Subject: Electric flying wing for pipeline survey

We supply complete inspection systems, and one of our customers, a pipeline operator, needs an unmanned electric flying wing to patrol and map its lines. We expect to take 30 a year. It should be a mid-priced product: affordable to repair, but not a throwaway.

It should take off at 14 kg, carry 3 kg of payload including its cameras, and stay up for 4 hours. The day and thermal cameras must be able to look to either side and straight down. It has to make headway against a 12 m/s wind and keep working in light rain.

The sites have no runway and no room for a net. The customer owns a catapult that reaches 20 m/s in a 3 m stroke. Its cradle has two flat tracks, 25 mm wide at 200 mm centres, and it pushes with an 8 mm cross pin on the centreline. After a flight the aircraft must come down on open, hard ground at no more than 5 m/s, with its cameras unharmed, and be fit to fly again. If the main supply fails in the air, it must still come down that gently.

Span may be up to 3.5 m. Taken apart, everything must go into cases of 1.4 by 1.1 m in plan. The crew should put it together on site with one small hand tool. They must also be able to cut the motor's supply from outside while the autopilot stays on. The customer's chargers are for batteries of 43 V nominal.

Please tell us early if any of these targets conflict.

---

I start with the landing, because it decides which way up everything goes. After that come the cases, which decide the span, and the mass, which I expect to be the hard one. Take-off mass, payload and flying time conflict, and the buyer should know that now.

**Coming down without a runway**

The cameras have to see sideways and down, so they hang below the belly in a ball on a pan and tilt turret. The ball reaches about 77 mm under the skin. A belly landing would put it on the ground as soon as the fins below the wing gave way. Coming down upright under a parachute with an airbag is the next option, but the fins reach 286 mm below the chord plane, so the bag would have to stand over 220 mm below the belly. I let the aircraft come down on its back instead. The parachute leaves through a lid in the belly, and four bridle legs round the balance point hold the aircraft level and inverted. Cameras, fins and hatches then all face the sky.

I size this for 15.4 kg, for reasons that come below. A 3 m canopy with a drag coefficient of 2.2 sinks at √(2 × 151 / (1.225 × 7.07 × 2.2)) = 4.0 m/s. That leaves ½ × 15.4 × 4² = 123 J to absorb. No hard part stands higher than 50 mm above the chord plane, so the crown can give 37 mm on the centreline. Two polypropylene foam pads, 80 by 196 mm in plan, stop the aircraft in about 34 mm. The mean force is 123 / 0.034 = 3.6 kN. Foam stiffens as it closes, and I estimate a peak of 9.7 kN, or 64 g, still to be tested.

A servo draws a steel bolt to free the lid, and a sprung plate pushes the bag out. The spring gives 25 N at first and 11 N at the end of its stroke, against a bag of 6.3 N, so it works in any attitude. The bolt carries about half the push on the lid, some 17 N. With friction of 0.3 on both keeper and guides that needs 10 N. The servo gives 13 N rated and 40 N at its peak on a 10 mm crank. A small backup battery feeds this servo and the autopilot if the main rail fails.

**Propeller in front**

A pusher would give the cameras a clear view ahead. But it would carry 0.45 kg of motor and blades from station 50 to about 850 (stations are millimetres aft of the nose). That moves the balance point 0.45 × 800 / 14 = 26 mm aft, half of the 52 mm I have ahead of the neutral point. The canopy would also open next to the blades. So the motor goes in the nose. The price is that the propeller crosses the forward view, and the fins hide part of the rear quarters.

Cruise at 17.5 m/s with about 1.36 m² of wing needs a lift coefficient of 0.54. I assume a lift-to-drag ratio of 15: 9.2 N of drag, 160 W of thrust power and, with propeller and motor together at 60 %, about 267 W at the motor's leads. That is roughly 0.45 N m at 5,000 rpm, against a rated 1 N m. The folding blades pull hard: 0.020 kg × 0.1025 m × (838 rad/s)² = 1,440 N at 8,000 rpm. A 4 mm shoulder screw in double shear sees 57 N/mm². The motor parks the propeller level before landing.

**A wing that fits its case**

Two half wings would each be 1.57 m long, too long for a 1.4 m case. Three pieces work: a body 646 mm wide and two panels. At 3.5 m span a panel with its pins would be 1.45 m, so the case limits me before the span does. I settle on 3,140 mm, which makes the panels 1.27 m.

Each panel slides onto a 30 × 26 mm carbon tube that reaches 245 mm into it. At 4 g and 15.4 kg a panel lifts about 197 N, 0.525 m outboard of the joint, so the root moment is 103 N m. The tube sees 103,000 / 1,155 = 89 N/mm², comfortable for carbon, which takes roughly 400 even as woven cloth in epoxy. The rib at its end takes about 103 / 0.245 = 420 N, so that one is 6 mm plywood; most of the others are 3 mm. Because of the sweep, the lift acts about 100 mm behind the tube. Two 10 mm pins take that twist and also trap the fin. One thumb screw locks the panel, and the electrical plug mates as it slides home.

For the skins I weigh moulded glass sandwich against formed ASA sheet. Sandwich is lighter, but takes hours of hand lay-up for each aircraft. ASA forms over a simple mould with little handwork, and a damaged panel slides off to be replaced whole. I use 0.6 mm on the panels, backed with 6 mm of rigid foam so that it doesn't buckle between ribs, and 1 mm on the body. Ribs, frames and spar webs are laser-cut plywood, with carbon strips as spar caps. Most hatches, the frames round them, wing tips and brackets are sintered nylon: they follow double curves, and 30 sets a year would not pay for injection moulds. Sheet metal is kept for the hook, the latch bolt, the payload's plate and the parts that shed heat.

The elevons are routed cedar, each on two pinned hinges. At 30 m/s and full throw I estimate 551 Pa × 0.030 m² × 0.052 m × 0.3 = 0.26 N m, and allow 0.6. The servo gives 0.7 × 32/26 = 0.86 N m rated at the elevon.

**Catapult, cameras and wiring**

The launch takes 15.4 × 20² / (2 × 3) = 1,030 N. A 3 mm stainless hook on the centreline passes this through a keel block to the joiner's sleeve. Its throat is 10 mm for the 8 mm pin. Nylon skids sit on the cradle's 200 mm centres. The turret is 140 mm across and the tracks leave 175 mm between them.

The payload hangs on four rubber dampers. At launch 3 kg pushes back with 200 N, against 4 × 60 N sideways, and two stops stand 1.5 mm behind its plate. Pan is endless and tilt runs from 10° above level to 100° below. The tilt motor's rated 0.06 N m holds a ball of about 350 g even if it is 17 mm out of balance.

Two packs of 12 cells, 14 Ah each, lie left and right of the payload bay. An arming plug in the belly breaks only the motor's supply, and it faces up after landing. The radio's supply and video leads, and the three leads that reach the autopilot from behind, have slack, so that the carriers can be lowered before these are unplugged.

The panels are closed over their finished skeletons, and the body's frames go in before its upper shell. The motor goes in from the front. The rest of what needs service enters from below: motor controller, avionics tray, parachute, packs and turret. The propeller goes on at the end, before the plugs in the belly.

**Check against the brief**

- Take-off at 14 kg with 3 kg of payload: missed. With the full payload it weighs 15.4 kg; at 14 kg it carries about 1.6 kg. This is what the ASA and plywood cost me. To lose 1.4 kg, the panels' skins must become glass sandwich after all, with its hours of lay-up; the body stays ASA, as a stiff crown would crack where this one gives. The panels' 1.55 m² of ASA at 0.64 kg/m² and 0.3 kg of foam weigh only 1.3 kg now, so the plywood and nylon must get lighter too, and whether that is enough has to be worked out. The hook, parachute and pads are sized for the heavier figure.
- Four hours: missed with the full payload, to be tested at 14 kg. The packs hold 2 × 14 × 43 = 1,204 Wh. With 25 W for electronics I estimate 4.1 h at 14 kg and 3.8 h with full payload, and both figures empty the packs with no reserve. Losing the 1.4 kg would bring the full payload to 4.1 h at best, less what its trim drag costs. A reserve needs larger packs, which add mass again, so I ask the buyer whether a shorter flight would do.
- Headway in 12 m/s: 5.5 m/s at cruise on paper, to be tested.
- View to the sides and straight down: met.
- Light rain: to be tested. The air outlet has a roof and a sill.
- Catapult: met for the fit to tracks and pin. The launch is to be tested, as 1,030 N is the mean pull and a real stroke peaks above it. I need that peak from the buyer, to work out the hook and keel block for it first.
- Touchdown below 5 m/s: met by calculation for the rate of sink, 4.0 m/s. In wind the aircraft also drifts over the ground, and that landing is to be tested.
- Cameras unharmed and fit to fly again: to be tested. At 64 g the payload presses with 1,880 N on dampers good for 1,920 N, which is almost no margin. As the peak is only an estimate, stronger dampers must go in before release.
- Supply failure: the backup can release the parachute; to be tested in flight. The motor can't park the propeller then, so a blade may strike the ground first and break. This stays open until the propeller has a way to park without the main supply, such as a magnetic detent.
- Span: met, 3.14 m. Cases: met; the largest pieces are 1.27 by 0.88 m and 0.93 by 0.65 m.
- One hand tool: met. A hex key opens the pack hatches, and the wing locks inside them turn by hand.
- Motor cut-off and 43 V packs: met.
- Price and cost of repair: not costed. The processes suit 30 a year, but both sums have to be done, with the lay-up hours of a sandwich panel in them.

One more weak spot is trim. The full payload moves the balance point from station 467 to 437. I estimate that this takes 11 to 14° of up elevon at cruise, out of 25°, and it adds drag. Whether the rest is enough to steer with has to be worked out; if not, the payload beyond the turret must hang nearer the balance point.

Not yet in the model that follows:

- The lighter panel skins, plywood and nylon, which hold up its release.
- The size of the packs, which waits for the buyer's answer and holds it up too.
- The stronger payload dampers and the propeller's detent, also needed for release.

design.py (build123d, millimetres) builds the pieces and their assembly, and ends with product, the parts list, where each made piece names the folder of its shop programs. Its other words: bodies: what moves as one, the first standing still; joins: how the copies of a body hold; joints: a tree, each at 0 in the pose drawn; after: joints that move first; holds_by: the pair that keeps a setting, or hand, or load; stops: copies that meet at the end of a range; loops: pins that close a linkage; springs: their two ends; cables: drawn only; order: each copy with the way it comes from, and how far; show: about six seconds of the product at work; comes_out: pulls right out; along: threaded on before the wire is fixed; slings: cloth or cord fast to two bodies; yearly: how many are made in a year; spec: the ratings, loads, sizes and flows of such a product; drives: what moves each axis; tools: tool points with their payload; balances: it walks, flies, swims or balances. Part 1 of 5:

FILE: design.py
"""Electric flying wing for survey and monitoring: 3140 span, 14 kg at take-off."""

import math
from bisect import bisect
from functools import cache
from types import SimpleNamespace as Sizes

from build123d import *


# The airframe's datum is the nose tip on the chord plane: x to the right wing, y forward, z up. A station is a distance aft of the nose.
RIGHT, LEFT, UPPER, LOWER = 1, -1, 1, -1
SIDES = (RIGHT, LEFT)
FOOT, HEAD = (Align.CENTER, Align.CENTER, Align.MIN), (Align.CENTER, Align.CENTER, Align.MAX)

# ---- Outer form
HALF_SPAN = 1570
# x, leading edge, trailing edge; then depth, dorsal hump and fullness of the tail
SECTIONS = [(0, -9, 909, 148, 16, 52), (18, -3, 908, 147, 16, 51), (36, 16, 906, 144, 15, 48), (52, 36, 903, 140, 14, 44), (69, 55, 898, 135, 13, 38),
            (94, 78, 888, 126, 11, 29), (119, 97, 876, 117, 9, 21), (168, 130, 851, 100, 5, 10), (217, 160, 825, 86, 2, 4), (266, 188, 800, 74, 1, 2),
            (323, 219, 781, 64, 0, 2), (382, 250, 777, 57, 0, 2), (454, 289, 782, 52, 0, 2), (527, 327, 793, 48, 0, 2), (600, 366, 808, 45, 0, 2),
            (700, 419, 833, 42, 0, 2), (790, 467, 858, 40, 0, 2), (878, 514, 885, 38, 0, 2), (1060, 611, 941, 34, 0, 2), (1240, 707, 996, 30, 0, 2),
            (1428, 807, 1054, 26, 0, 2)]
CAMBER, REFLEX = 0.28, 0.6  # self-stable camber line, which dips under the chord behind 60 % and trims the wing at cruising speed
CHORD_STEPS = 28
BODY_X, PANEL_X, TIP_X = 320, 323, 1428  # the body's edge, the panel's root, the tip cap's root
TIP_ROWS = [(TIP_X, 802, 28), (1452, 817, 27), (1476, 834, 25), (1497, 854, 23), (1515, 878, 21), (1530, 903, 19), (1543, 929, 17), (1553, 957, 14),
            (1560, 985, 11), (1564, 1012, 8), (1567, 1040, 5), (1569, 1066, 3), (HALF_SPAN, 1091, 1)]  # x, leading edge, depth
TIP_END, TIP_WALL, TIP_SPIGOT, TIP_HOLLOW_ROWS = 1097, 1.1, 14, 7
NOSE_CUT = 17  # the shells begin behind the spinner
SKIN, SHELL = 0.6, 1.0  # panel skins and body shells
GLUE, SEAM, PLAY, PARTING = 0.15, 0.1, 0.2, 0.08  # bond lines under a skin and elsewhere, play in slots, half the bond line between two skins
CORE, CORE_TURNS, CORE_GAP = 6, (32, 125), 1  # rigid foam bonded inside the panel skins, so that they don't buckle between the ribs
NOSE_STRIP = Sizes(thick=0.8, turn=40, deep=12, ends=(14, 1230), high=10, body_from=50, relief=16)  # both skins lap onto it along the leading edge
TRAILING_EDGE = 1.8
ROUTED = 2.5  # inside corners of the skins

# ---- Panel structure
PLY, BODY_RIB, ROOT_RIB, REAR_SPAR = 3, 4, 6, 6
RIB_X = (450, 565, 720, 876, 1080, 1215, 1412)
RIB_NOSE, RIB_TAIL, RIB_RIM = 4, 30, 6
SPAR_STATION, SPAR_SWEEP, CAP_WIDTH, CAP_THICK = 349, 25, 10, 2  # the station at the root
JOINER_STATION, JOINER_Z, JOINER_D, JOINER_BORE, JOINER_REACH = 490, 8, 30, 26, 568
SLEEVE_D, SLEEVE_BORE, SLEEVE_END = 32, 30.1, 573
PIN_STATIONS, PIN_Z, PIN_D, PIN_BORE, PIN_LENGTH = (600, 698), -4, 10, 8, 149
PIN_FROM, PIN_NOSE = (305, 311), Sizes(length=5, tip=5, spigot=6)  # the front pin finds its hole first
LOCK_STATION, LOCK_Z, LOCK_D, LOCK_LENGTH, LOCK_SPACER = 410, 5, 5, 16, 24
TEE_NUT = Sizes(flange=17, thick=1.2, barrel=6.5, high=8)
PLUG_STATION, PLUG_Z, PLUG_SIZE = 538, 6, (24, 10)

# ---- Fins: the tongue fills the rear of the seam
FIN_THICK, FIN_FRONT, FIN_HEEL, FIN_ROUND = 6, 568, 805, 1.5
FIN_BLADE, TONGUE_DEPTH = 4, 34  # under the wing it is thinned from both sides
FIN_TIP, FIN_DEPTH = 1001, 286
FIN_EDGE = [(935, -281), (860, -262), (793, -222), (690, -133), (FIN_FRONT, -21)]  # leading edge
FIN_X = PANEL_X - FIN_THICK / 2
BODY_RIB_X, ROOT_RIB_X = PANEL_X - FIN_THICK - BODY_RIB / 2, PANEL_X + ROOT_RIB / 2
HEIGHT = FIN_DEPTH  # of the chord plane over the floor

# ---- Elevons; "aft" is square to the hinge line, "out" is along it
ELEVON_X, HINGE_STATION, HINGE_SWEEP = 878, 825, 18
ELEVON_GAP, ELEVON_NOSE, WING_EDGE, BEVEL, BEVEL_LAND = 2.5, 1, -2, 30, 1
ELEVON_THROW = 25
DROOP = {RIGHT: 15, LEFT: 0}
HINGES_OUT, HINGE_WIDTH, HINGE_SINK, KNUCKLE_D, LEAF, LEAF_THICK, LEAF_DROP = (91, 387), 22, 1.2, 3.6, 14, 1, 2
TAPE_WIDTH, TAPE_THICK = 46, 0.15
HORN_AFT, HORN_OUT, HORN_PLATE, HORN_PITCH = 14, 119, (15, 23, 2.5), 15
HORN_ARM, HORN_THICK, HORN_SEAT, HORN_BOSS, HORN_BOSS_HOLE = 32, 3, 13, (5.2, 5), 5.5
SERVO_SCREWS = [(aft, out) for aft in (-171, -97) for out in (79, 95)]
SERVO_AFT, SERVO_OUT, SERVO_Z = -124, 100, -0.5
SERVO_BAY, ARM_SLOT = (-133, 96, 86, 74), (48, 15)  # middle and size
SERVO_FRAME = Sizes(margin=4, wall=1.2, roof=1.5, ledge=2, flange=12, boss=6.6, skin_hole=7, seat=2.5, socket=11.5, socket_deep=2.5, window=(34, 10), window_aft=-62, port=(14, 10))
SERVO_PLUG = Sizes(at=(-114, 66), size=(5, 9), socket=14, plug=10, deep=6)
# Standard servo with ears of 49.5 x 10 and a 25-tooth spline, and a micro servo for the latch
WING_SERVO = Sizes(length=40.4, width=20, ears=54.5, ear=2.5, pitch=49.5, rows=(-5, 5), hole=3.4, up=10, down=26.7, axis=10.1, collar=13, neck=1.6, spline=5.9, top=16.6, arm=26, arm_thick=3, eye=7)
LATCH_SERVO = Sizes(length=22.8, width=12.2, ears=32.3, ear=2.5, pitch=27.8, rows=(0,), hole=2.4, up=6.8, down=15.9, axis=6.1, collar=11.6, neck=4, spline=4.8, top=15, arm=10, arm_thick=1.5, eye=4.4)
ROD_END = Sizes(bore=3, ball=7.94, wide=6, eye=12, eye_wide=4.5, reach=21, thread=10, neck=6.5, flats=7, hexagon=3)  # M3
PUSHROD = 100
TIP_BAY, TIP_PITCH = (-84, 460, 58, 58), (36, 40)
BREATHERS, BREATHER = {RIGHT: [(1332, 856), (1376, 870), (1362, 916)], LEFT: [(1320, 864), (1363, 914), (1315, 910)]}, (10, 0.3)  # grey discs over vent holes in the tip bays
COVER_THICK, POST_D, COVER_GAP, CORNER = 1.2, 8, 0.4, 8
LIGHT_AT, LIGHT_SIZE, AERIAL_AT, AERIAL_BASE = (1513, 974), 17, (1442, 934), (16, 7, 7)
WHISKER_AT, WHISKER_HOLE, WHISKER_ENDS = (209, 768), 4, [(250, 867, 22), (204, 893, 18)]
TIP_WHISKERS = [(32, 22, 45), (100, 0, 14)]  # their ends: aft, out and up from the base

# ---- Propeller: 17 x 10 folding blades, 8 wide at the root, on 4 mm shoulder screws
PROP_ANGLE, PROP_PITCH, CONING = 39, 254, 4  # a blade runs straight out from its pivot, so that its pull of 1440 N at 8000 rpm bends nothing
BLADE_ROWS = [(43, 9, 7), (57, 26, 5), (74, 35, 4.5), (100, 34, 4), (140, 29, 3), (180, 21, 2), (205, 12, 1.5), (218, 3, 1)]  # radius, chord, thickness
SPINNER = [(16, 0), (26, 2.5), (31, 8), (35, 16)]  # radius, station
SHAFT_D, SHAFT_NOSE = 8, 22
SPINNER_WALL, NUT_WELL, NUT_SEAT = 1.2, 20, 5.5
PIVOT_R, PIVOT_STATION, ROOT_WIDTH, ROOT_R = 34, 7, 8, 4.5
BLADE_BOLT = Sizes(d=4, play=0.02, shoulder=16, head=(7, 3), socket=2, neck=(2.2, 1.5), thread=3, tail=7)  # class 12.9; only its ground shoulder lies in yoke and blade
BLADE_WASHER = (7, 3.2, 2)  # it bridges the screw's neck, so that the nut stands on full thread
FOLD, HEEL = 38, (4.7, 3.5)  # the heel of a blade's root stops on the fork's floor before the blade can touch the wing
SPINNER_NOTCH = Sizes(start=16, open=22, bolt=9)  # for the yoke's ends and their screws
INTAKE = Sizes(inner=12, outer=20, arc=100)  # two slots in the spinner's face for the motor's cooling air
INDEX = Sizes(r=29.5, station=15.3, magnet=(4, 2), boss=6.5, sensor=(4.5, 2.5, 8))  # two magnets and a Hall switch park the propeller level
YOKE = Sizes(length=2 * (PIVOT_R + ROOT_R), width=BLADE_BOLT.shoulder, front=PIVOT_STATION - ROOT_R, rear=15, dog=11, dog_deep=1.5, play=0.1, step=23, boss=10.8)
MOTOR = Sizes(d=50, base=12, length=60, circle=30, collar=14, vent=10, vent_circle=37)  # 4130 outrunner, four M4 on 30
MOUNT = Sizes(d=67, front=17.5, rear=21.5, circle=61, bore=16, spigot=52.8, spigot_long=2, countersink=9)
RING_BORE, RING_LENGTH, RING_NOTCH = 53, 8, (10, 16)

# ---- Centre body structure
WALL_X, FRONT_FRAME, REAR_FRAME = 100, 128, 812
MAIN_FRAME = JOINER_STATION + SLEEVE_D / 2 + SEAM + PLY / 2
DECK_Z, DECK_FROM, DECK_TO, DECK_TABS, TAB = 30, 130, 468, (175, 265, 425), 24
PACK, PACK_X, PACK_STATION, PACK_TOP = (136, 186, 45), 192, 374, 25
TRAY_TABS, STRAP_STATIONS, STRAP, PACK_STOP = (335, 455), (308, 440), (20, 2), (60, 9, 12)
PACK_PLAY, PACK_HANDLE, BAY_PLUG_AT = 1, (20, 80, 9), (280, 304)
# The aircraft lands on its back at 4 m/s, with 122 J at full load. Nothing hard stands higher than CRUSH_Z, which leaves the crown 37 to give.
# Two pads of polypropylene foam, which springs back, stop it in 34 on hard ground, at 64 g. They stand astride the bay walls, on the deck and the pack trays, which two bows back.
CRUSH_Z, BOW, BOW_STATIONS = 50, 4, (327.5, 410)
BACK_PAD = Sizes(inner=70, outer=150, front=272, rear=DECK_TO, groove=8, strap=(24, 3))
TRAY_WINDOW = (BACK_PAD.outer, 250)
# Openings in the belly: middle x, middle station, width, length
PAYLOAD_HATCH, CHUTE_HATCH = (0, 300, 172, 320), (0, 639, 176, 234)
PACK_HATCH = (208, PACK_STATION, 188, 210)  # outboard of the pack a hand reaches its plug and the wing's lock screw
LEFT_PACK_HATCH = (-PACK_HATCH[0], *PACK_HATCH[1:])
SERVICE_HATCH = (186, 577, 120, 110)  # for the control receiver, the airspeed sensor and its hoses
RADIO_HATCH, RADIO_COVER, RADIO_SEAT_THICK = (-176, 572, 100, 90), 1.5, 2.5  # the video radio sheds its 6 W through the cover: 11 K over the air in flight, 27 K at rest
HATCHES = (PAYLOAD_HATCH, PACK_HATCH, LEFT_PACK_HATCH, SERVICE_HATCH, RADIO_HATCH)
FLANGE_UNDER, LIP_SIDE, LIP_END, FLANGE_THICK, HATCH_RIB = 8, 5, 11, 2, 3
PACK_HATCH_RIBS, PULL_TAB = 48, Sizes(edge=23, length=24, thick=2, high=10, bead=3.5)
PAYLOAD_RIB, SIDE_SCREWS = Sizes(x=64, thick=1.5, high=8, across=(170, 350, 390)), 290
COLLAR = Sizes(wall=1.5, inside=10, outside=3)  # round the turret: it stiffens the hatch, and turns rain away when the belly is up
INLET_SLOTS, VENT, DRAIN_STATION = [(x, 52) for x in (-16, 0, 16)], (8, 36), 180
HOOD = Sizes(station=420, width=76, length=48, high=17, ramp=28, wall=1.2, sill=(14, 3))  # the cooling air leaves aft under a roof and over a sill, so that no rain falls in
SKID, REAR_SKID = (WALL_X, 305, 17, 290), (WALL_X, 670, 14, 260)  # the cradle bears ahead of the balance point and behind the hook
SKID_THICK, SKID_RAIL = 1.5, Sizes(width=2.3, high=6, floor=0.8, ramp=15)
KEEL, KEEL_RIB, KEEL_STATION, SOCKET_BOSS = (130, 34), 22, 487, 9
ARMING_AT, ARMING_SIZE, MAIN_AT, MAIN_SIZE = (48, KEEL_STATION), (22, 11), (-48, KEEL_STATION), (14, 8)
HOOK = Sizes(thick=3, length=34, tang=25, drop=17, throat=10, jaw=11, bolt=5, bolt_z=17, pitch=18, shell_slot=5)
CATAPULT_PULL, OPENING_PULL, LANDING_PUSH = 1030, 1500, 9700  # newtons: 15.4 kg to 20 m/s in 3 m; the canopy opening at top speed; landing on hard ground
PITOT_AT, PITOT_MAST, PITOT_D, PITOT_LENGTH, HOSE_HOLE = (275, 610), 34, 6, 100, 8

# ---- Parachute bay
BOX_WALL, BOX_ROOF, BOX_DIVIDER, BAG_TOP = 1, 29, 566, 18
LEAD_X, PORT_Z, PORT_D = 62, -4, 16  # port for the servo's lead
# The bridle has four legs round the balance point, all behind the turret: two on the joiner's sleeve and two in the bay walls. The aircraft comes down level, on its back.
BRIDLE = Sizes(d=3, x=28, fairlead=15, eye=7, high=7, collar=13.6, proud=3, notch=(10, 27), notch_x=60)
ANCHOR = Sizes(station=370, size=(11.4, 60, 41), sole=3.5, core=(42, 32), bar=15, bar_z=17, tunnel=(5, 23), lip=7.5, mouth=-1)
CHUTE_PLAY, BOX_RIB, BOX_RIB_PITCH = 3.5, 1.3, 100
# The ejector's spring pushes with 25 N, and with 11 N at the end of its stroke; the bag weighs 6.3 N.
EJECTOR = Sizes(thick=1.2, skirt=10, corner=8, play=0.4, stroke=45, lug=5, lug_pitch=72, groove=(6, 3.5), head=5.5, window=(46, 54), window_pitch=(92, 102), rib=6)
EJECTOR_SPRING = Sizes(wire=2, d=52, coils=3.5, free=99, fitted=21)
RELEASE, BAG_THROW = (56, 14, 14), 110
# Stations and heights of the lid's two long ribs, which are low at the latch and under the divider. The packed bag bows the lid by 0.5.
LID_RIB = Sizes(x=14, thick=1.5, profile=[(536, 4), (550, 4), (554, 10), (572, 10), (595, 22), (718, 22), (748, 10)], across=(585, 635, 685, 735), across_high=10)
LATCH_STATION, LATCH_Z, LATCH_TRAVEL, LATCH_SWING = 540, -36, 10, 30
BOLT = Sizes(thick=2, width=6, tip=-6, head=20, head_size=10, slot=(2.2, 4.6), pin=2)
LUG, LUG_FOOT, GUIDE_WIDTH, SHELF_THICK, KEEPER_PLAY = (4, 12), 20, 12, 8, 0.7
LID_HINGE = Sizes(drop=6, leaf=26, thick=5, knuckle=4, inner=13.2, middle=19, outer=25.5, pin=3, screw=(17, 19), head=(6.5, 1.7), sink=0.7)
LID_SWING = 175  # it trails in the slipstream, clear of the canopy
# The lid arrives with 1.6 J at 20 m/s. A foam block over the rear frame takes 2.6 J at 290 N before the hinge's leaves meet; it is low enough for the catapult's pin to pass.
BUMPER = Sizes(front=38, rear=74, width=20, seat=1.5, margin=1.5)
SPRING = Sizes(wire=1.4, radius=4, coils=16, pitch=1.5, leg=20, preload=200)  # 320 N mm on the shut lid, four times the lid's weight; it relaxes as the lid opens

# ---- Payload and avionics
DAMPER, TRAY_DAMPER_D, PAYLOAD_DAMPER_D = Sizes(high=15, stud=10), 15, 20
SNUBBER = Sizes(x=70, width=30, foot=9)  # the front bow's legs stand 1.5 behind the payload plate, and stop it at the launch
GIMBAL_STATION, GIMBAL_BOARD_STATION, GIMBAL_DAMPERS, PLATE, PLATE_THICK = 262, 302, (124, 104), (146, 124), 2
PAN_MOTOR = Sizes(d=46, base=10, length=24, bore=10, circle=30, slip_ring=True)
TILT_MOTOR = Sizes(d=40, base=7, length=16, bore=8, circle=24, slip_ring=False)
TURRET = Sizes(r=70, wall=1.2, roof=3, top=71, skirt=16, cheek=26, face=64.5, web=3, room=19, duct=(5, 30), cap=1.5, cap_pitch=45, hole=75)
BALL = Sizes(r=60, wall=1.6, half=40, side=3, front=50, lid=2, circle=82, hub=45.2)
# Cameras and encoder are screwed, with heat paste, to an aluminium cradle on the finned lid. Their 6.5 W leave them 18 K over the air in flight, and 30 K at rest.
LID_FINS, LID_HUB = Sizes(radii=(30, 34, 38), thick=1), Sizes(d=20, spigot=14)
CRADLE = Sizes(thick=2, radius=2, rear=-12, front=24, shelf_to=28, roof_to=-2, circle=31)
DAY_CAMERA = Sizes(x=-11, size=(40, 56, 42), lens=26, window=32)
HEAT_CAMERA = Sizes(x=21, size=(21, 30, 22), lens=16, window=20)
CAMERA_Y, LENS_FRONT, LENS_RECESS, GLASS = 6, 46, 0.5, 1  # the windows clear 40 and 30 degrees round the lenses
CAMERA_SPACER = (6, 3.2, (DAY_CAMERA.size[2] - HEAT_CAMERA.size[2]) / 2)
ENCODER, ENCODER_Y, ENCODER_GAP, ENCODER_HOLES = (38, 38, 8), -2, 1.5, [(0, -12), (0, 3)]
CAMERA_PLUG = Sizes(size=(4, 5), socket=8, plug=5, deep=4, z=18)
TILT_RANGE, TILT_STOP = (-10, 100), Sizes(inner=22, outer=26, lug=14, stop=18, lug_to=49, stop_from=46)  # the lug's and the stops' widths are degrees
BEARING = Sizes(bore=12, race=14.9, d=21, wide=5, face=47)  # 6801
AXLE = Sizes(flats=13, lip=3, thread=10, pitch=1, length=8, bore=7, play=0.02, end_play=0.6, relief=(0.7, 2))
SEAT = Sizes(d=24, flange=26, lip=1, shoulder=18.6, play=0.02, lead_in=0.4)
TRAY_STATION, TRAY, TRAY_DAMPERS = 393, (148, 108), (130, 90)
BOARD, BOARD_CORNER, BOARD_HOLES, BOARD_HOLE, STANDOFF = (112, 96, 1.6), 3, (102, 86), 3.2, 8
XT60 = Sizes(size=(8.2, 15.6), socket=15, plug=8, deep=7, pitch=7.2, hole=4.5)
XT90 = Sizes(size=(11, 22), socket=18, plug=9, deep=9, pitch=10.9, hole=6.5)
# x and aft on the board, turn and kind. The packs' inputs are male, the motor's output is female and the arming loop is a size larger, so that no lead fits another's place.
POWER_PLUGS = {"right pack": (44, 29, 0, XT60), "left pack": (-44, 29, 0, XT60), "motor": (42, 8, 0, XT60), "arming": (22, 12, 90, XT90)}
SIGNAL_PLUGS = {"autopilot": (-32, -41), "payload": (-10, -41), "radio": (26, -41), "latch": (51, -8), "right wing": (51, -25), "left wing": (-51, -25), "backup": (-51, -8), "main": (-51, 8)}
SIGNAL_PLUG_HIGH, PLUG_GRIP = 9, 0.05
ESC, ESC_STATION, ESC_PITCH, COOLING_PLATE, COOLING_HOLES = (72, 32, 16), 168, 56, (120, 32), (108, 20)
AUTOPILOT, RADIO, RADIO_HOLES, BACKUP_PACK, BACKUP_X = (44, 84, 16), (24, 50, 12), [(0, 18), (0, -18)], (28, 56, 14), -38
FUSE_AT, FUSE_PEG = (28.5, 36), 2.4  # blade fuse holders, right and left
SOCKET_PITCH, TOP_SOCKETS = 10, 30
RECEIVER, RECEIVER_STATION, TIP_MODULE, AIRSPEED, GIMBAL_BOARD = (22, 44, 9), 592, (26, 32, 8), (18, 24, 10), (44, 24, 8)
AIRSPEED_AT = (240, 18)  # x and z on the main frame
GNSS, GNSS_STATION, AERIAL_STRIP, AERIAL_Z = (50, 15), 205, (12, 80, 1), 4

# ---- Fasteners
CLEAR = {2.2: 2.5, 3: 3.4, 4: 4.5, 5: 5.5}
PILOT = {2.2: 1.7, 2.9: 2.3}
INSERT = {3: (4, 4)}  # outside and length
SKIN_HOLE = 4


# ================================================================ The outer form

def smooth_curve(xs, ys):
    """A natural cubic spline through the points, as a function of x."""
    bend, sweep = [0.0] * len(xs), [0.0] * len(xs)
    for i in range(1, len(xs) - 1):
        a, b = xs[i] - xs[i - 1], xs[i + 1] - xs[i]
        pivot = 2 * (a + b) + a * sweep[i - 1]
        sweep[i], bend[i] = -b / pivot, (6 * ((ys[i + 1] - ys[i]) / b - (ys[i] - ys[i - 1]) / a) - a * bend[i - 1]) / pivot
    for i in range(len(xs) - 2, 0, -1):
        bend[i] += sweep[i] * bend[i + 1]

    @cache
    def at(x):
        i = min(max(bisect(xs, x) - 1, 0), len(xs) - 2)
        step = xs[i + 1] - xs[i]
        t = (x - xs[i]) / step
        return (1 - t) * ys[i] + t * ys[i + 1] + step ** 2 / 6 * (((1 - t) ** 3 - (1 - t)) * bend[i] + (t ** 3 - t) * bend[i + 1])
    return at


SPAN_X, *SPAN_COLUMNS = zip(*[(-x, *rest) for x, *rest in SECTIONS[:0:-1]], *SECTIONS)
lead, trail, depth, hump, tail = (smooth_curve(SPAN_X, column) for column in SPAN_COLUMNS)
blade_chord, blade_thick = (smooth_curve([row[0] for row in BLADE_ROWS], [row[k] for row in BLADE_ROWS]) for k in (1, 2))
tip_lead, tip_depth = (smooth_curve([row[0] for row in TIP_ROWS], [row[k] for row in TIP_ROWS]) for k in (1, 2))


def sin(degrees):
    return math.sin(math.radians(degrees))


def cos(degrees):
    return math.cos(math.radians(degrees))


def tan(degrees):
    return math.tan(math.radians(degrees))


def spread(first, last, steps):
    return [first + (last - first) * k / steps for k in range(steps + 1)]


def solve(rising, low, high):
    """Where a rising function passes nought."""
    for _ in range(26):
        middle = (low + high) / 2
        low, high = (low, middle) if rising(middle) > 0 else (middle, high)
    return low


def aerofoil(front, back, deep, crown, full, turn, face):
    """Station and height on a section: NACA four-digit thickness on a reflexed camber line. turn runs from 0 at the nose to 180 at the tail."""
    u = (1 - cos(turn)) / 2
    half = 5 * deep * (0.2969 * sin(turn / 2) - 0.126 * u - 0.3516 * u ** 2 + 0.2843 * u ** 3 - 0.1036 * u ** 4) + full * u ** 4 * cos(turn / 2)
    camber = CAMBER * (back - front) * (1 - crown / hump(0)) * u * (1 - u) * (REFLEX - u) + crown * sin(180 * u) ** 2
    return front + u * (back - front), camber + face * half


def skin_point(x, turn, face, out=0):
    """Station and height of a point that lies `out` beyond the inside of the skins."""
    def inside(x, turn):
        return aerofoil(lead(x) + SKIN, trail(x) - SKIN, depth(x), hump(x), tail(x), turn, face)
    (station, z), before, after, inboard, outboard = inside(x, turn), inside(x, turn - 0.01), inside(x, turn + 0.01), inside(x - 0.5, turn), inside(x + 0.5, turn)
    run = math.dist(before, after) * face
    aft, up = (before[1] - after[1]) / run, (after[0] - before[0]) / run
    reach = out * math.hypot(1, (outboard[0] - inboard[0]) * aft + (outboard[1] - inboard[1]) * up)
    return station + aft * reach, z + up * reach


def height(x, station, face, out=0):
    return skin_point(x, solve(lambda turn: skin_point(x, turn, face, out)[0] - station, 0, 180), face, out)[1]


def tip_point(x, turn, face, out=0):
    back = trail(TIP_X) + (TIP_END - trail(TIP_X)) * (x - TIP_X) / (HALF_SPAN - TIP_X)
    station, z = aerofoil(tip_lead(x), back, tip_depth(x), 0, 0, turn, face)
    return station, z + face * (TRAILING_EDGE / 2 * (1 - cos(turn)) / 2 + out)


def tip_height(x, station, face, out=0):
    return tip_point(x, solve(lambda turn: tip_point(x, turn, face)[0] - station, 0, 180), face, out)[1]


def on_skin(x, station, face, out, surface=height):
    """A place on the surface: z points out of it, x aft."""
    def point(x, station):
        return Vector(x, -station, surface(x, station, face, out))
    aft, across = point(x, station + 1) - point(x, station - 1), point(x + 1, station) - point(x - 1, station)
    return Plane(point(x, station), aft, aft.cross(across) * face).location


def contour(x, face, out, turns=(0, 180), surface=skin_point):
    """The section's curve at x, from one turn to another."""
    steps = round(CHORD_STEPS * (turns[1] - turns[0]) / 180)
    points = [Vector(x, -station, z) for station, z in (surface(x, turn, face, out) for turn in spread(*turns, steps))]
    ends = [Vector(0, 0, points[1].Z), Vector(0, 0, -points[-2].Z)] if turns == (0, 180) and surface is skin_point else None
    return Edge.make_spline(points, ends, parameters=list(range(steps + 1)), scale=False)


def band(outer, inner):
    """Two curves, joined at their ends."""
    return Wire([outer, inner, *(Edge.make_line(outer @ end, inner @ end) for end in (0, 1) if (outer @ end - inner @ end).length > 1e-6)])


def span_steps(first, last):
    """Sections at even steps that run on past both ends."""
    step = 14 if abs(first) <= BODY_X else 45
    return [k * step for k in range(math.floor(first / step) - 1, math.ceil(last / step) + 2)]


@cache
def layer(first, last, face, outer, inner, turns=(0, 180)):
    """A layer of the upper or lower face, between two distances from the inside of the skins."""
    return Solid.make_loft([band(contour(x, face, outer, turns), contour(x, face, inner, turns)) for x in span_steps(first, last)])


BELLY_TURNS, BAY_TURNS, FRAME_TURNS = (18, 150), (40, 130), (25, 150)


@cache
def over_belly(first, last, out):
    """All that lies over the belly, to well above the back."""
    wires = []
    for x in span_steps(first, last):
        belly = contour(x, LOWER, out, BELLY_TURNS)
        wires.append(band(belly, Edge.make_line(*((x, (belly @ end).Y, depth(0)) for end in (0, 1)))))
    return Solid.make_loft(wires)


@cache
def between_skins(first, last, out):
    """All that lies between the skins."""
    return Solid.make_loft([band(*(contour(x, face, out, FRAME_TURNS) for face in (UPPER, LOWER))) for x in span_steps(first, last)])


def nose_curve(x, out):
    """The section's curve round the leading edge, from the lower face to the upper."""
    points = [skin_point(x, abs(turn), UPPER if turn >= 0 else LOWER, out) for turn in spread(-NOSE_STRIP.turn, NOSE_STRIP.turn, 16)]
    return Edge.make_spline([Vector(x, -station, z) for station, z in points], parameters=list(range(len(points))))


def nose_layer(first, last):
    return Solid.make_loft([band(nose_curve(x, -GLUE), nose_curve(x, -GLUE - NOSE_STRIP.thick)) for x in span_steps(first, last)])


# ================================================================ Places

def on_side(side, place):
    """The same place on the right or the left, for a piece that is symmetric about its own XZ plane."""
    frame = Plane(place)
    return Plane(*(Vector(side * v.X, v.Y, v.Z) for v in (frame.origin, frame.x_dir, frame.z_dir))).location


def both(*places):
    return [on_side(side, place) for side in SIDES for place in places]


def spot(place, x=0, y=0, z=0):
    return (place * Pos(x, y, z)).position


def plan(place, x=0, y=0):
    """x and station of a point."""
    point = spot(place, x, y)
    return point.X, -point.Y


def at(x, station, z=0):
    return Pos(x, -station, z)


def lengthwise(x):
    """An upright plate at x; its own x is the station."""
    return Pos(x, 0, 0) * Rot(0, 0, -90)


def grid(pitch):
    return [(i * pitch[0] / 2, j * pitch[1] / 2) for i in (1, -1) for j in (1, -1)]


def ring(circle, count=4, first=45):
    return [(circle / 2 * cos(first + 360 * k / count), circle / 2 * sin(first + 360 * k / count)) for k in range(count)]


def spar_station(x):
    return SPAR_STATION + (x - PANEL_X) * tan(SPAR_SWEEP)


def hinge_station(x, aft=0):
    return HINGE_STATION + (x - ELEVON_X) * tan(HINGE_SWEEP) + aft / cos(HINGE_SWEEP)


FLIP, OVER, OUTWARD, INWARD = Rot(180, 0, 0), Rot(0, 180, 0), Rot(0, 90, 0), Rot(0, -90, 0)
SPAR = at(PANEL_X, SPAR_STATION) * Rot(0, 0, -SPAR_SWEEP)
SPAR_ENDS = ((ROOT_RIB + SEAM + CAP_WIDTH / 2 * sin(SPAR_SWEEP)) / cos(SPAR_SWEEP), (RIB_X[-1] - PLY / 2 - SEAM - PANEL_X - CAP_WIDTH / 2 * sin(SPAR_SWEEP)) / cos(SPAR_SWEEP))
REAR_SPAR_PLACE = at(ELEVON_X, HINGE_STATION) * Rot(0, 0, -HINGE_SWEEP) * Pos(0, REAR_SPAR / 2 - WING_EDGE, 0)
HINGE_PLAN = at(ELEVON_X, HINGE_STATION) * Rot(0, 0, -HINGE_SWEEP - 90)  # x aft, y out, on the chord plane
NOSE_RUN = Vector(TIP_X - PANEL_X, lead(PANEL_X) - lead(TIP_X), 0)
NOSE_LINE = Plane((PANEL_X, -lead(PANEL_X), 0), NOSE_RUN, Vector(0, 0, 1).cross(NOSE_RUN)).location  # x along a panel's leading edge, z forward
ELEVON_LENGTH = (TIP_X - ELEVON_X) / cos(HINGE_SWEEP)
ELEVON_MIDDLE = (ELEVON_X + TIP_X) / 2

# The hinge line lies just under the upper face: x aft, y out.
HINGE_ENDS = [Vector(x, -hinge_station(x), height(x, hinge_station(x), UPPER, SKIN) - HINGE_SINK) for x in (ELEVON_X, TIP_X)]
HINGE_AFT = Vector(-sin(HINGE_SWEEP), -cos(HINGE_SWEEP), 0)
LINE = Plane(HINGE_ENDS[0], HINGE_AFT, HINGE_AFT.cross(HINGE_ENDS[1] - HINGE_ENDS[0])).location
ELEVON_CHORD = (trail(ELEVON_MIDDLE) - hinge_station(ELEVON_MIDDLE)) * cos(HINGE_SWEEP)
TOP_SLOPE, BOTTOM_SLOPE = (math.degrees(math.atan((face * height(ELEVON_MIDDLE, hinge_station(ELEVON_MIDDLE), face, SKIN) - TRAILING_EDGE / 2) / ELEVON_CHORD)) for face in (UPPER, LOWER))
ELEVON = {side: LINE * Rot(0, TOP_SLOPE + DROOP[side], 0) for side in SIDES}

# Servo arm, pushrod and horn make a plane four-bar linkage.
SERVO = LINE * Plane((SERVO_AFT, SERVO_OUT, SERVO_Z), (1, 0, 0), (0, 1, 0)).location
BALL_OUT = SERVO_OUT + WING_SERVO.top + ROD_END.wide / 2
HORN_EYE = (HORN_ARM * sin(TOP_SLOPE), -HORN_ARM * cos(TOP_SLOPE))
LINK_LENGTH = math.dist((SERVO_AFT, SERVO_Z - WING_SERVO.arm), (0, -HORN_ARM))


def arm_angle(droop):
    """Of the servo arm, from aft toward down."""
    eye = (-HORN_ARM * sin(droop), -HORN_ARM * cos(droop))
    return solve(lambda angle: math.dist((SERVO_AFT + WING_SERVO.arm * cos(angle), SERVO_Z - WING_SERVO.arm * sin(angle)), eye) - LINK_LENGTH, 30, 150)


def link_place(side):
    """At the arm's ball, z along the pushrod toward the horn."""
    start, end = spot(ARM[side], WING_SERVO.arm, 0, BALL_OUT - SERVO_OUT), spot(ELEVON[side], HORN_EYE[0], BALL_OUT, HORN_EYE[1])
    return Plane(start, Plane(LINE).y_dir.cross(end - start), end - start).location


ARM = {side: SERVO * Rot(0, 0, arm_angle(DROOP[side])) for side in SIDES}
LINK = {side: link_place(side) for side in SIDES}
SERVO_SPOTS = [plan(LINE, aft, out) for aft, out in SERVO_SCREWS]
TIP_SPOTS = [plan(LINE, TIP_BAY[0] + aft, TIP_BAY[1] + out) for aft, out in grid(TIP_PITCH)]
TIP_MODULE_PLACE = on_skin(*plan(LINE, *TIP_BAY[:2]), LOWER, -COVER_THICK) * FLIP * Rot(0, 0, -HINGE_SWEEP)
SERVO_PLUG_PAD = on_skin(*plan(LINE, *SERVO_PLUG.at), LOWER, -COVER_THICK) * FLIP * Rot(0, 0, -HINGE_SWEEP)
SERVO_PLUG_PLACE = SERVO_PLUG_PAD * Pos(0, 0, SERVO_PLUG.size[0] / 2) * OUTWARD
LIGHT_SEAT, AERIAL_SEAT = (on_skin(*where, UPPER, 0.3, tip_height) for where in (LIGHT_AT, AERIAL_AT))

NOSE = Plane((0, 0, 0), (1, 0, 0), (0, 1, 0)).location  # z forward
PROP = NOSE * Rot(0, 0, -PROP_ANGLE)
BLADES = [PROP * Rot(0, 0, turn) * Pos(PIVOT_R, 0, -PIVOT_STATION) for turn in (0, 180)]
INDEX_MAGNETS = [Pos(0, way * INDEX.r, -INDEX.station) for way in (1, -1)]  # on the spinner

PLATE_Z = DECK_Z - DAMPER.high  # the top of the payload plate and of the avionics tray
GIMBAL = at(0, GIMBAL_STATION, PLATE_Z - PLATE_THICK - PAN_MOTOR.length - TURRET.top)  # the ball's centre
DAMPER_SPOTS = [(x, middle + aft) for middle, pitch in ((GIMBAL_STATION, GIMBAL_DAMPERS), (TRAY_STATION, TRAY_DAMPERS)) for x, aft in grid(pitch)]
BOARD_PLACE = at(0, TRAY_STATION, PLATE_Z - PLY - STANDOFF) * FLIP
COOLING_Z = DECK_Z - STANDOFF - PLATE_THICK
CHEEK_WEB = BALL.half + TILT_MOTOR.length

UNDER_HATCH, UNDER_SKIN = Pos(0, 0, -SHELL - 0.02 - GLUE), Pos(0, 0, -SKIN - SEAM)  # from a screw's head to its insert
UNDER_ROOF = Pos(0, 0, -SERVO_FRAME.seat)
HOOK_PLACE = at(0, KEEL_STATION, round(height(0, KEEL_STATION, LOWER, SHELL))) * Rot(0, 0, -90)  # x aft, z = 0 at the belly
HOOK_BOLTS = [HOOK_PLACE * Pos(way * HOOK.pitch / 2, 0, HOOK.bolt_z) * Rot(-90, 0, 0) for way in (1, -1)]  # z to the right
ARMING_Z = round(height(*ARMING_AT, LOWER, SHELL))
FAIRLEADS = [(side * BRIDLE.x, JOINER_STATION) for side in SIDES]
ANCHOR_Z = round(height(WALL_X, ANCHOR.station, LOWER))
PITOT_FOOT = on_skin(*PITOT_AT, LOWER, SHELL + GLUE)
PITOT_Z = round(PITOT_FOOT.position.Z) - PITOT_MAST
LID_HINGE_PLACE = on_skin(0, CHUTE_HATCH[1] + CHUTE_HATCH[3] / 2, LOWER, SHELL)  # x aft, z down
RADIO_SEAT = on_skin(*RADIO_HATCH[:2], LOWER, SHELL - RADIO_COVER)  # the cover's inner face
LID_SCREWS = [(side * LID_HINGE.screw[1]) for side in SIDES]
LATCH_AXIS = (BOLT.head + BOLT.head_size / 2 + LATCH_TRAVEL / 2, LATCH_STATION + LATCH_SERVO.arm * (1 + cos(LATCH_SWING)) / 2)
SHELF_Z = LATCH_Z - 0.3 + LATCH_SERVO.top - LATCH_SERVO.arm_thick
LATCH_PLACE = at(*LATCH_AXIS, SHELF_Z) * Rot(0, 180, 0)
LATCH_ARM = LATCH_PLACE * Rot(0, 0, 90 - LATCH_SWING)
KEEPER_SEATS = [on_skin(side * (LUG_FOOT / 2 - 4), LATCH_STATION, LOWER, SHELL + 0.02) for side in SIDES]
LATCH_STOP = at(BOLT.head + BOLT.head_size + LATCH_TRAVEL + 2.1, LATCH_STATION - 2, LATCH_Z + BOLT.thick + PLAY) * FLIP


def ear_holes(servo):
    return [(servo.axis - servo.length / 2 + end * servo.pitch / 2, row) for end in (1, -1) for row in servo.rows]


def skin_seat(where):
    return on_skin(*where, UPPER, SKIN + 0.05)


def hatch_seats(hatch):
    """Where the heads of a hatch's screws bear: two at each end, and two more beside the turret."""
    x, station, width, length = hatch
    spots = grid((width - 4 * LIP_END, length - LIP_END))
    if hatch == RADIO_HATCH:
        return [RADIO_SEAT * Pos(aft, across, RADIO_COVER) for across, aft in spots]
    if hatch == PAYLOAD_HATCH:
        spots += [(side * (width - LIP_END) / 2, SIDE_SCREWS - station) for side in SIDES]
    return [on_skin(x + across, station + aft, LOWER, SHELL + 0.02) for across, aft in spots]


def hatch_inserts(hatch):
    return [seat * (Pos(0, 0, -RADIO_COVER - SEAM) if hatch == RADIO_HATCH else UNDER_HATCH) for seat in hatch_seats(hatch)]


# ================================================================ Sketches and features that many pieces share

def limits(place, along, thick, out):
    """Bottom and top of an upright, square-edged plate inside the skins."""
    faces = [plan(place, along, across) for across in (-thick / 2, thick / 2)]
    return max(height(*face, LOWER, out) for face in faces), min(height(*face, UPPER, out) for face in faces)


def web_edges(place, start, end, thick, out=-GLUE, nose=False):
    """Points along a plate's bottom and top edges; close together at a rib's nose."""
    alongs = [start + (end - start) * (t * t if nose else t) for t in spread(0, 1, 22)]
    bottoms, tops = zip(*(limits(place, along, thick, out) for along in alongs))
    return list(zip(alongs, bottoms)), list(zip(alongs, tops))


def strip(bottom, top):
    with BuildSketch() as sketch:
        with BuildLine():
            Spline(bottom)
            Spline(top)
            Line(bottom[0], top[0])
            Line(bottom[-1], top[-1])
        make_face()
    return sketch.sketch


def web(place, start, end, thick, out=-GLUE, nose=False):
    return strip(*web_edges(place, start, end, thick, out, nose))


def rib_outline(x, thick, end=None, lapped=False):
    """The nose of a lapped rib lies inside the nose strip."""
    place, front, end = lengthwise(x), lead(x + thick / 2), end or trail(x) - RIB_TAIL
    with BuildSketch() as sketch:
        add(web(place, front + (NOSE_STRIP.relief if lapped else RIB_NOSE), end, thick, nose=True))
        if lapped:
            add(web(place, front + RIB_NOSE, front + NOSE_STRIP.relief + 1, thick, -GLUE - NOSE_STRIP.thick - SEAM))
    return sketch.sketch


def window(place, start, end, rim=RIB_RIM, top=None):
    """A lightening window that leaves a rim under each skin."""
    (low_0, high_0), (low_1, high_1) = (limits(place, along, PLY, -rim) for along in (start, end))
    with BuildSketch() as sketch:
        Polygon((start, low_0), (end, low_1), (end, min(high_1, top or high_1)), (start, min(high_0, top or high_0)), align=None)
        fillet(sketch.vertices(), 3)
    return sketch.sketch


def opening(hatch, side=0, end=None):
    """A belly opening seen from above, grown at its sides and ends."""
    x, station, width, length = hatch
    with BuildSketch() as sketch:
        with Locations((x, -station)):
            RectangleRounded(width + 2 * side, length + 2 * (side if end is None else end), max(CORNER + side, 3))
    return sketch.sketch


def wing_bay(bay, grow=0):
    """An opening in the lower skin, square to the hinge line, seen from above."""
    aft, out, length, width = bay
    x, station = plan(LINE, aft, out)
    with BuildSketch() as sketch:
        with Locations((x, -station)):
            RectangleRounded(width + 2 * grow, length + 2 * grow, min(CORNER, width / 3) + grow, rotation=-HINGE_SWEEP)
    return sketch.sketch


def vents(spots):
    with BuildSketch() as sketch:
        with Locations([(x, -station) for x, station in spots]):
            SlotOverall(VENT[1], VENT[0], rotation=90)
    return sketch.sketch


def patch(sketch, outer, inner, turns=BELLY_TURNS, face=LOWER):
    """The part of a layer that lies within a plan outline."""
    box = sketch.bounding_box()
    with BuildPart() as part:
        add(layer(round(box.min.X), round(box.max.X), face, outer, inner, turns))
        extrude(sketch, amount=depth(0), both=True, mode=Mode.INTERSECT)
    return part.part


def sector(inner, outer, middle, arc):
    """A piece of a ring, centred on an angle."""
    with BuildSketch() as sketch:
        Circle(outer)
        Circle(inner, mode=Mode.SUBTRACT)
        Polygon((0, 0), *[(2 * outer * cos(middle + way * arc / 2), 2 * outer * sin(middle + way * arc / 2)) for way in (-1, 0, 1)], align=None, mode=Mode.INTERSECT)
    return sketch.sketch


def clipped(solid, plane):
    """What lies behind a plane."""
    return solid.split(plane, Keep.BOTTOM)


def insert_holes(places, thread=3):
    outside, length = INSERT[thread]
    with Locations(places):
        Cylinder(outside / 2, 2 * (length + 3), mode=Mode.SUBTRACT)


def other_hand(piece, plane=Plane.YZ):
    with BuildPart() as part:
        mirror(piece, about=plane)
    return part.part


# ================================================================ Panels

def elevon_cutout():
    with BuildSketch() as sketch:
        far = TIP_X + 12
        Polygon((ELEVON_X, -hinge_station(ELEVON_X, WING_EDGE)), (ELEVON_X, -TIP_END), (far, -TIP_END), (far, -hinge_station(far, WING_EDGE)), align=None)
        fillet(sketch.vertices().group_by(Axis.Y)[-1], ROUTED)
    return sketch.sketch


def skin_openings(face, side):
    """What the router cuts out of a panel's skin, drawn on the right."""
    with BuildSketch() as sketch:
        add(elevon_cutout())
        if face == UPPER:
            with Locations([(x, -station) for x, station in TIP_SPOTS + BREATHERS[side]]):
                Circle(SKIN_HOLE / 2)
            with Locations([(x, -station) for x, station in SERVO_SPOTS]):
                Circle(SERVO_FRAME.skin_hole / 2)
        else:
            add([wing_bay(SERVO_BAY), wing_bay(TIP_BAY)])
    return sketch.sketch


@cache
def panel_skin(face, side=RIGHT):
    with BuildPart() as skin:
        add(layer(PANEL_X, TIP_X, face, SKIN, 0))
        with Locations(((PANEL_X + TIP_X) / 2, -TIP_END / 2, face * (PARTING + depth(0) / 2))):
            Box(TIP_X - PANEL_X - 2 * SEAM, 2 * TIP_END, depth(0), mode=Mode.INTERSECT)
        extrude(skin_openings(face, side), amount=depth(0), both=True, mode=Mode.SUBTRACT)
    return skin.part


def make_right_upper_skin():
    return panel_skin(UPPER)


def make_right_lower_skin():
    return panel_skin(LOWER)


def make_left_upper_skin():
    return other_hand(panel_skin(UPPER, LEFT))


def make_left_lower_skin():
    return other_hand(panel_skin(LOWER))


def spar_lane(width):
    """A strip along the spar, seen from above."""
    with BuildSketch() as sketch:
        with Locations(SPAR):
            Rectangle(2 * HALF_SPAN, width)
    return sketch.sketch


def core_plan():
    """The bays between the ribs, ahead of the spar and behind it."""
    with BuildSketch() as sketch:
        for inner, outer in zip((ROOT_RIB_X, *RIB_X), RIB_X):
            start, end = inner + rib_thick(inner) / 2 + CORE_GAP, outer - rib_thick(outer) / 2 - CORE_GAP
            with Locations(((start + end) / 2, -TIP_END / 2)):
                Rectangle(end - start, TIP_END)
        with Locations(HINGE_PLAN * Pos(WING_EDGE - REAR_SPAR - CORE_GAP, -CORE_GAP - REAR_SPAR)):
            Rectangle(TIP_END, TIP_END, align=(Align.MIN, Align.MIN), mode=Mode.SUBTRACT)
        add([spar_lane(CAP_WIDTH + 2 * CORE_GAP), servo_frame_plan(CORE_GAP), wing_bay(TIP_BAY, SERVO_FRAME.margin)], mode=Mode.SUBTRACT)
    return sketch.sketch


@cache
def make_core(face):
    """Foam sheet, cut to the bays and sprung to the skin."""
    with BuildPart() as core:
        add(layer(PANEL_X, TIP_X, face, -GLUE, -GLUE - CORE, CORE_TURNS))
        extrude(core_plan(), amount=depth(0), both=True, mode=Mode.INTERSECT)
    return core.part


@cache
def make_right_nose_strip():
    start, end = NOSE_STRIP.ends
    with BuildPart() as lap:
        add(NOSE_LINE.inverse() * nose_layer(PANEL_X, TIP_X))
        with Locations(((start + end) / 2, 0, -NOSE_STRIP.deep)):
            Box(end - start, depth(0), 2 * NOSE_STRIP.deep, align=FOOT, mode=Mode.INTERSECT)
    return lap.part


def make_left_nose_strip():
    return other_hand(make_right_nose_strip(), Plane.XZ)


def tip_spigot_end():
    return hinge_station(TIP_X - TIP_SPIGOT, WING_EDGE - REAR_SPAR) - 1


@cache
def make_right_tip():
    spigot_x, hollow = TIP_X - TIP_SPIGOT / 2, [TIP_X + TIP_WALL, *(row[0] for row in TIP_ROWS[1:TIP_HOLLOW_ROWS])]
    with BuildPart() as tip:
        add(Solid.make_loft([band(*(contour(row[0], face, 0, surface=tip_point) for face in (UPPER, LOWER))) for row in TIP_ROWS]))
        with BuildSketch(Plane(lengthwise(spigot_x) * Plane.XZ.location)):
            add(rib_outline(spigot_x, TIP_SPIGOT, tip_spigot_end()))
        extrude(amount=TIP_SPIGOT / 2, both=True)
        with Locations(LIGHT_SEAT):
            Box(LIGHT_SIZE, LIGHT_SIZE, 1.1, align=HEAD)
        with Locations(AERIAL_SEAT):
            Box(*AERIAL_BASE[:2], 1.1, align=HEAD)
        add(Solid.make_loft([band(*(contour(x, face, -TIP_WALL, (22, 145), tip_point) for face in (UPPER, LOWER))) for x in hollow]), mode=Mode.SUBTRACT)
        with BuildSketch(Plane(lengthwise(spigot_x) * Plane.XZ.location)):
            add(web(lengthwise(spigot_x), lead(TIP_X) + 20, tip_spigot_end() - 3, TIP_SPIGOT, -2))
        extrude(amount=TIP_SPIGOT / 2 + 2 * TIP_WALL, both=True, mode=Mode.SUBTRACT)
        with Locations(LIGHT_SEAT, AERIAL_SEAT):
            Cylinder(2, 8, mode=Mode.SUBTRACT)
    return tip.part

def make_left_tip():
    return other_hand(make_right_tip())


def root_holes(lock_hole):
    """For the joiner's sleeve, the wing plug and the lock."""
    with Locations((JOINER_STATION, JOINER_Z)):
        Circle((SLEEVE_D + PLAY) / 2, mode=Mode.SUBTRACT)
    with Locations((PLUG_STATION, PLUG_Z)):
        Rectangle(PLUG_SIZE[0] + PLAY, PLUG_SIZE[1] + PLAY, mode=Mode.SUBTRACT)
    with Locations((LOCK_STATION, LOCK_Z)):
        Circle(lock_hole / 2, mode=Mode.SUBTRACT)


def pin_holes():
    with Locations([(station, PIN_Z) for station in PIN_STATIONS]):
        Circle((PIN_D + PLAY) / 2, mode=Mode.SUBTRACT)


def make_root_rib():
    with BuildPart() as rib:
        with BuildSketch(Plane.XZ):
            add(rib_outline(ROOT_RIB_X, ROOT_RIB))
            root_holes(TEE_NUT.barrel)
            pin_holes()
            with Locations((spar_station(ROOT_RIB_X), JOINER_Z)):  # for the spar's tongue
                Rectangle(crossing(PLY, ROOT_RIB), TAB + PLAY, mode=Mode.SUBTRACT)
            for start, end in ((250, SPAR_STATION - 16), (PIN_STATIONS[0] + 16, PIN_STATIONS[1] - 30)):
                add(window(lengthwise(ROOT_RIB_X), start, end, RIB_RIM + 2), mode=Mode.SUBTRACT)
        extrude(amount=ROOT_RIB / 2, both=True)
    return rib.part


def crossing(width, thick):
    """A slot in a plate of this thickness that takes a strip of this width at the spar's sweep."""
    return width / cos(SPAR_SWEEP) + thick * tan(SPAR_SWEEP) + PLAY


def rib_thick(x):
    """The rib at the joiner's end takes 400 N at 4 g."""
    return ROOT_RIB if x in (ROOT_RIB_X, RIB_X[1]) else PLY


def spar_limits(x):
    """Bottom and top of the spar's web."""
    bottom, top = limits(SPAR, (x - PANEL_X) / cos(SPAR_SWEEP), CAP_WIDTH, -GLUE)
    return bottom + CAP_THICK + SEAM / 2, top - CAP_THICK - SEAM / 2


def wing_rib(number):
    x = RIB_X[number - 1]
    spar, (bottom, top), thick = spar_station(x), spar_limits(x), rib_thick(x)
    end = hinge_station(x - PLY / 2, WING_EDGE - REAR_SPAR) - SEAM if x > ELEVON_X else None
    nose = (lead(x) + 22, spar - 14)
    rear = {1: [(JOINER_STATION + 26, PIN_STATIONS[0] - 14), (PIN_STATIONS[0] + 14, PIN_STATIONS[1] - 34)], 2: [(JOINER_STATION + 26, 610), (618, 690)]}
    with BuildPart() as rib:
        with BuildSketch(Plane.XZ):
            add(rib_outline(x, thick, end, lapped=x < RIB_X[-1]))
            if x < RIB_X[-1]:  # halved with the web, notched for the caps
                with Locations((spar, (bottom + top) / 2)):
                    Rectangle(crossing(PLY, thick), top - bottom, align=(Align.CENTER, Align.MAX), mode=Mode.SUBTRACT)
                with Locations((spar, top - PLAY + 5), (spar, bottom + PLAY - 5)):
                    Rectangle(crossing(CAP_WIDTH, thick), 10, mode=Mode.SUBTRACT)
                add(window(lengthwise(x), *nose), mode=Mode.SUBTRACT)
            if x < SLEEVE_END:
                with Locations((JOINER_STATION, JOINER_Z)):
                    Circle((SLEEVE_D + PLAY) / 2, mode=Mode.SUBTRACT)
            if x < PIN_FROM[0] + PIN_LENGTH:
                pin_holes()
            for start, stop in rear.get(number, [(spar + 14, lead(x) + 0.64 * (trail(x) - lead(x)))]):
                add(window(lengthwise(x), start, stop, RIB_RIM - 1), mode=Mode.SUBTRACT)
        extrude(amount=thick / 2, both=True)
    return rib.part


def make_rib_1():
    return wing_rib(1)


def make_rib_2():
    return wing_rib(2)


def make_rib_3():
    return wing_rib(3)


def make_rib_4():
    return wing_rib(4)


def make_rib_5():
    return wing_rib(5)


def make_rib_6():
    return wing_rib(6)


def make_rib_7():
    return wing_rib(7)


def spar_edges(inset):
    bottom, top = web_edges(SPAR, *SPAR_ENDS, CAP_WIDTH)
    return [(along, z + inset) for along, z in bottom], [(along, z - inset) for along, z in top]


def make_spar_web():
    with BuildPart() as spar:
        with BuildSketch(Plane.XZ):
            add(strip(*spar_edges(CAP_THICK + SEAM / 2)))
            with Locations((1, JOINER_Z)):  # tongue in the root rib
                Rectangle(SPAR_ENDS[0], TAB, align=(Align.MIN, Align.CENTER))
            for x in RIB_X[:-1]:
                with Locations(((x - PANEL_X) / cos(SPAR_SWEEP), sum(spar_limits(x)) / 2 - SEAM)):
                    Rectangle(crossing(rib_thick(x), PLY), depth(x), align=(Align.CENTER, Align.MIN), mode=Mode.SUBTRACT)
        extrude(amount=PLY / 2, both=True)
    return spar.part


def make_spar_cap(face):
    """Pultruded carbon strip, sprung to the line of the skin."""
    with BuildPart() as cap:
        with BuildSketch(Plane.XZ):
            add(strip(spar_edges(0)[face == UPPER], spar_edges(CAP_THICK)[face == UPPER]))
        extrude(amount=CAP_WIDTH / 2, both=True, dir=(0, 1, 0))
    return cap.part


def make_rear_spar():
    with BuildPart() as spar:
        with BuildSketch(Plane.XZ):
            add(web(REAR_SPAR_PLACE, 0, ELEVON_LENGTH - 3, REAR_SPAR))
            with Locations([(out, spot(LINE, 0, out, -LEAF_DROP - SEAM / 2).Z) for out in HINGES_OUT]):
                Rectangle(HINGE_WIDTH + PLAY, 10, align=(Align.CENTER, Align.MIN), mode=Mode.SUBTRACT)
        extrude(amount=REAR_SPAR / 2, both=True)
    return spar.part


def make_tube(outside, bore, length):
    with BuildPart() as tube:
        Cylinder(outside / 2, length, align=FOOT)
        chamfer(tube.edges().filter_by(GeomType.CIRCLE), 0.3)
        Hole(bore / 2)
    return tube.part


def make_sleeve_plug():
    """Ends the joiner's travel."""
    with BuildPart() as plug:
        Cylinder(SLEEVE_D / 2, 1, align=FOOT)
        Cylinder(SLEEVE_BORE / 2 - GLUE, SLEEVE_END - JOINER_REACH - PLAY, align=HEAD)
        chamfer(plug.edges().group_by(Axis.Z)[0], 0.5)
        Cylinder(SLEEVE_BORE / 2 - 4, SLEEVE_END - JOINER_REACH, align=HEAD, mode=Mode.SUBTRACT)
    return plug.part


def make_pin_nose():
    """Leads a root pin into its hole from 2.5 off centre."""
    with BuildPart() as nose:
        Cone(PIN_D / 2, PIN_NOSE.tip / 2, PIN_NOSE.length, align=FOOT)
        fillet(nose.edges().group_by(Axis.Z)[-1], 1)
        Cylinder(PIN_BORE / 2 - GLUE, PIN_NOSE.spigot, align=HEAD)
        chamfer(nose.edges().group_by(Axis.Z)[0], 0.5)
    return nose.part


def make_fin():
    top = [(station, height(FIN_X, station, UPPER, SKIN)) for station in spread(FIN_FRONT, trail(FIN_X) - 20, 6)] + [(FIN_HEEL, 0)]
    with BuildPart() as fin:
        with BuildSketch(Plane.XZ) as outline:
            with BuildLine():
                Spline(top)
                Line(top[-1], (FIN_TIP, -FIN_DEPTH))
                Spline((FIN_TIP, -FIN_DEPTH), *FIN_EDGE)
                Line(FIN_EDGE[-1], top[0])
            make_face()
            fillet(outline.vertices(), FIN_ROUND + 1)
        extrude(amount=FIN_BLADE / 2, both=True)
        fillet([edge for face in fin.faces().filter_by(Axis.Y) for edge in face.edges()], FIN_ROUND)
        with BuildSketch(Plane.XZ):  # the tongue
            offset(outline.sketch_local, -FIN_ROUND - PLAY)
            with Locations((0, -TONGUE_DEPTH)):
                Rectangle(2 * TIP_END, FIN_DEPTH, align=(Align.CENTER, Align.MAX), mode=Mode.SUBTRACT)
        extrude(amount=FIN_THICK / 2, both=True)
        with BuildSketch(Plane.XZ):
            with Locations([(station, PIN_Z) for station in PIN_STATIONS]):
                Circle((PIN_D + PLAY) / 2)
        extrude(amount=FIN_THICK, both=True, mode=Mode.SUBTRACT)
    return fin.part


# ================================================================ Elevons and their drives

def elevon_corners(front=ELEVON_NOSE, back=None):
    """The elevon's plan, whose ends run with the airflow: inner front, inner rear, outer rear, outer front."""
    ends = []
    for x in (ELEVON_X + ELEVON_GAP, TIP_X - ELEVON_GAP):
        rear = back or (trail(x) - hinge_station(x)) * cos(HINGE_SWEEP) / cos(TOP_SLOPE)
        ends.append([(aft, (x - ELEVON_X) / cos(HINGE_SWEEP) + aft * tan(HINGE_SWEEP)) for aft in (front, rear)])
    return ends[0] + ends[1][::-1]


def elevon_underside():
    """The plane of the lower face; its normal points down."""
    inner, outer = (Vector(*corner, HINGE_SINK - TRAILING_EDGE) for corner in elevon_corners()[1:3])
    forward = Vector(-cos(TOP_SLOPE + BOTTOM_SLOPE), 0, -sin(TOP_SLOPE + BOTTOM_SLOPE))
    return Plane(inner, outer - inner, forward.cross(outer - inner))


def hinge_pockets():
    with BuildSketch() as sketch:
        with Locations([(0, out) for out in HINGES_OUT]):
            RectangleRounded(2 * LEAF + 2, HINGE_WIDTH + 1, 2.5)
    return sketch.sketch


HORN_SCREWS = [(HORN_AFT, HORN_OUT + side * HORN_PITCH / 2) for side in SIDES]


@cache
def make_right_elevon():
    with BuildPart() as elevon:
        with BuildSketch(Plane.XY.offset(HINGE_SINK)):
            Polygon(*elevon_corners(), align=None)
        extrude(amount=20, dir=(0, 0, -1))
        split(bisect_by=elevon_underside(), keep=Keep.BOTTOM)
        split(bisect_by=Plane((ELEVON_NOSE, 0, HINGE_SINK - BEVEL_LAND), (0, 1, 0), (cos(BEVEL), 0, sin(BEVEL))))
        extrude(Pos(0, 0, -LEAF_DROP) * hinge_pockets(), amount=10, mode=Mode.SUBTRACT)
        with Locations(HORN_SCREWS):
            Hole(HORN_BOSS_HOLE / 2)
    return elevon.part


def make_left_elevon():
    return other_hand(make_right_elevon(), Plane.XZ)


def make_hinge_leaf(way):
    """Half of a pinned nylon hinge: way -1 is the wing's leaf with the pin, 1 the elevon's."""
    third = HINGE_WIDTH / 3
    knuckles = [(0, third - PLAY)] if way > 0 else [(-third, third), (third, third)]
    with BuildPart() as leaf:
        with BuildSketch(Plane.XY.offset(-LEAF_DROP)) as flat:
            with Locations((way * (LEAF + LEAF_DROP) / 2, 0)):
                Rectangle(LEAF - LEAF_DROP, HINGE_WIDTH)
            fillet(flat.vertices().group_by(Axis.X)[-1 if way > 0 else 0], 2)
            for out, width in knuckles:
                with Locations((way * LEAF_DROP / 2, out)):
                    Rectangle(LEAF_DROP, width)
        extrude(amount=LEAF_THICK)
        for out, width in knuckles:
            with Locations((0, out, 0)):
                Cylinder(KNUCKLE_D / 2, width, rotation=(90, 0, 0))
        Cylinder(0.65 if way > 0 else 0.6, HINGE_WIDTH, rotation=(90, 0, 0), mode=Mode.SUBTRACT if way > 0 else Mode.ADD)
    return leaf.part
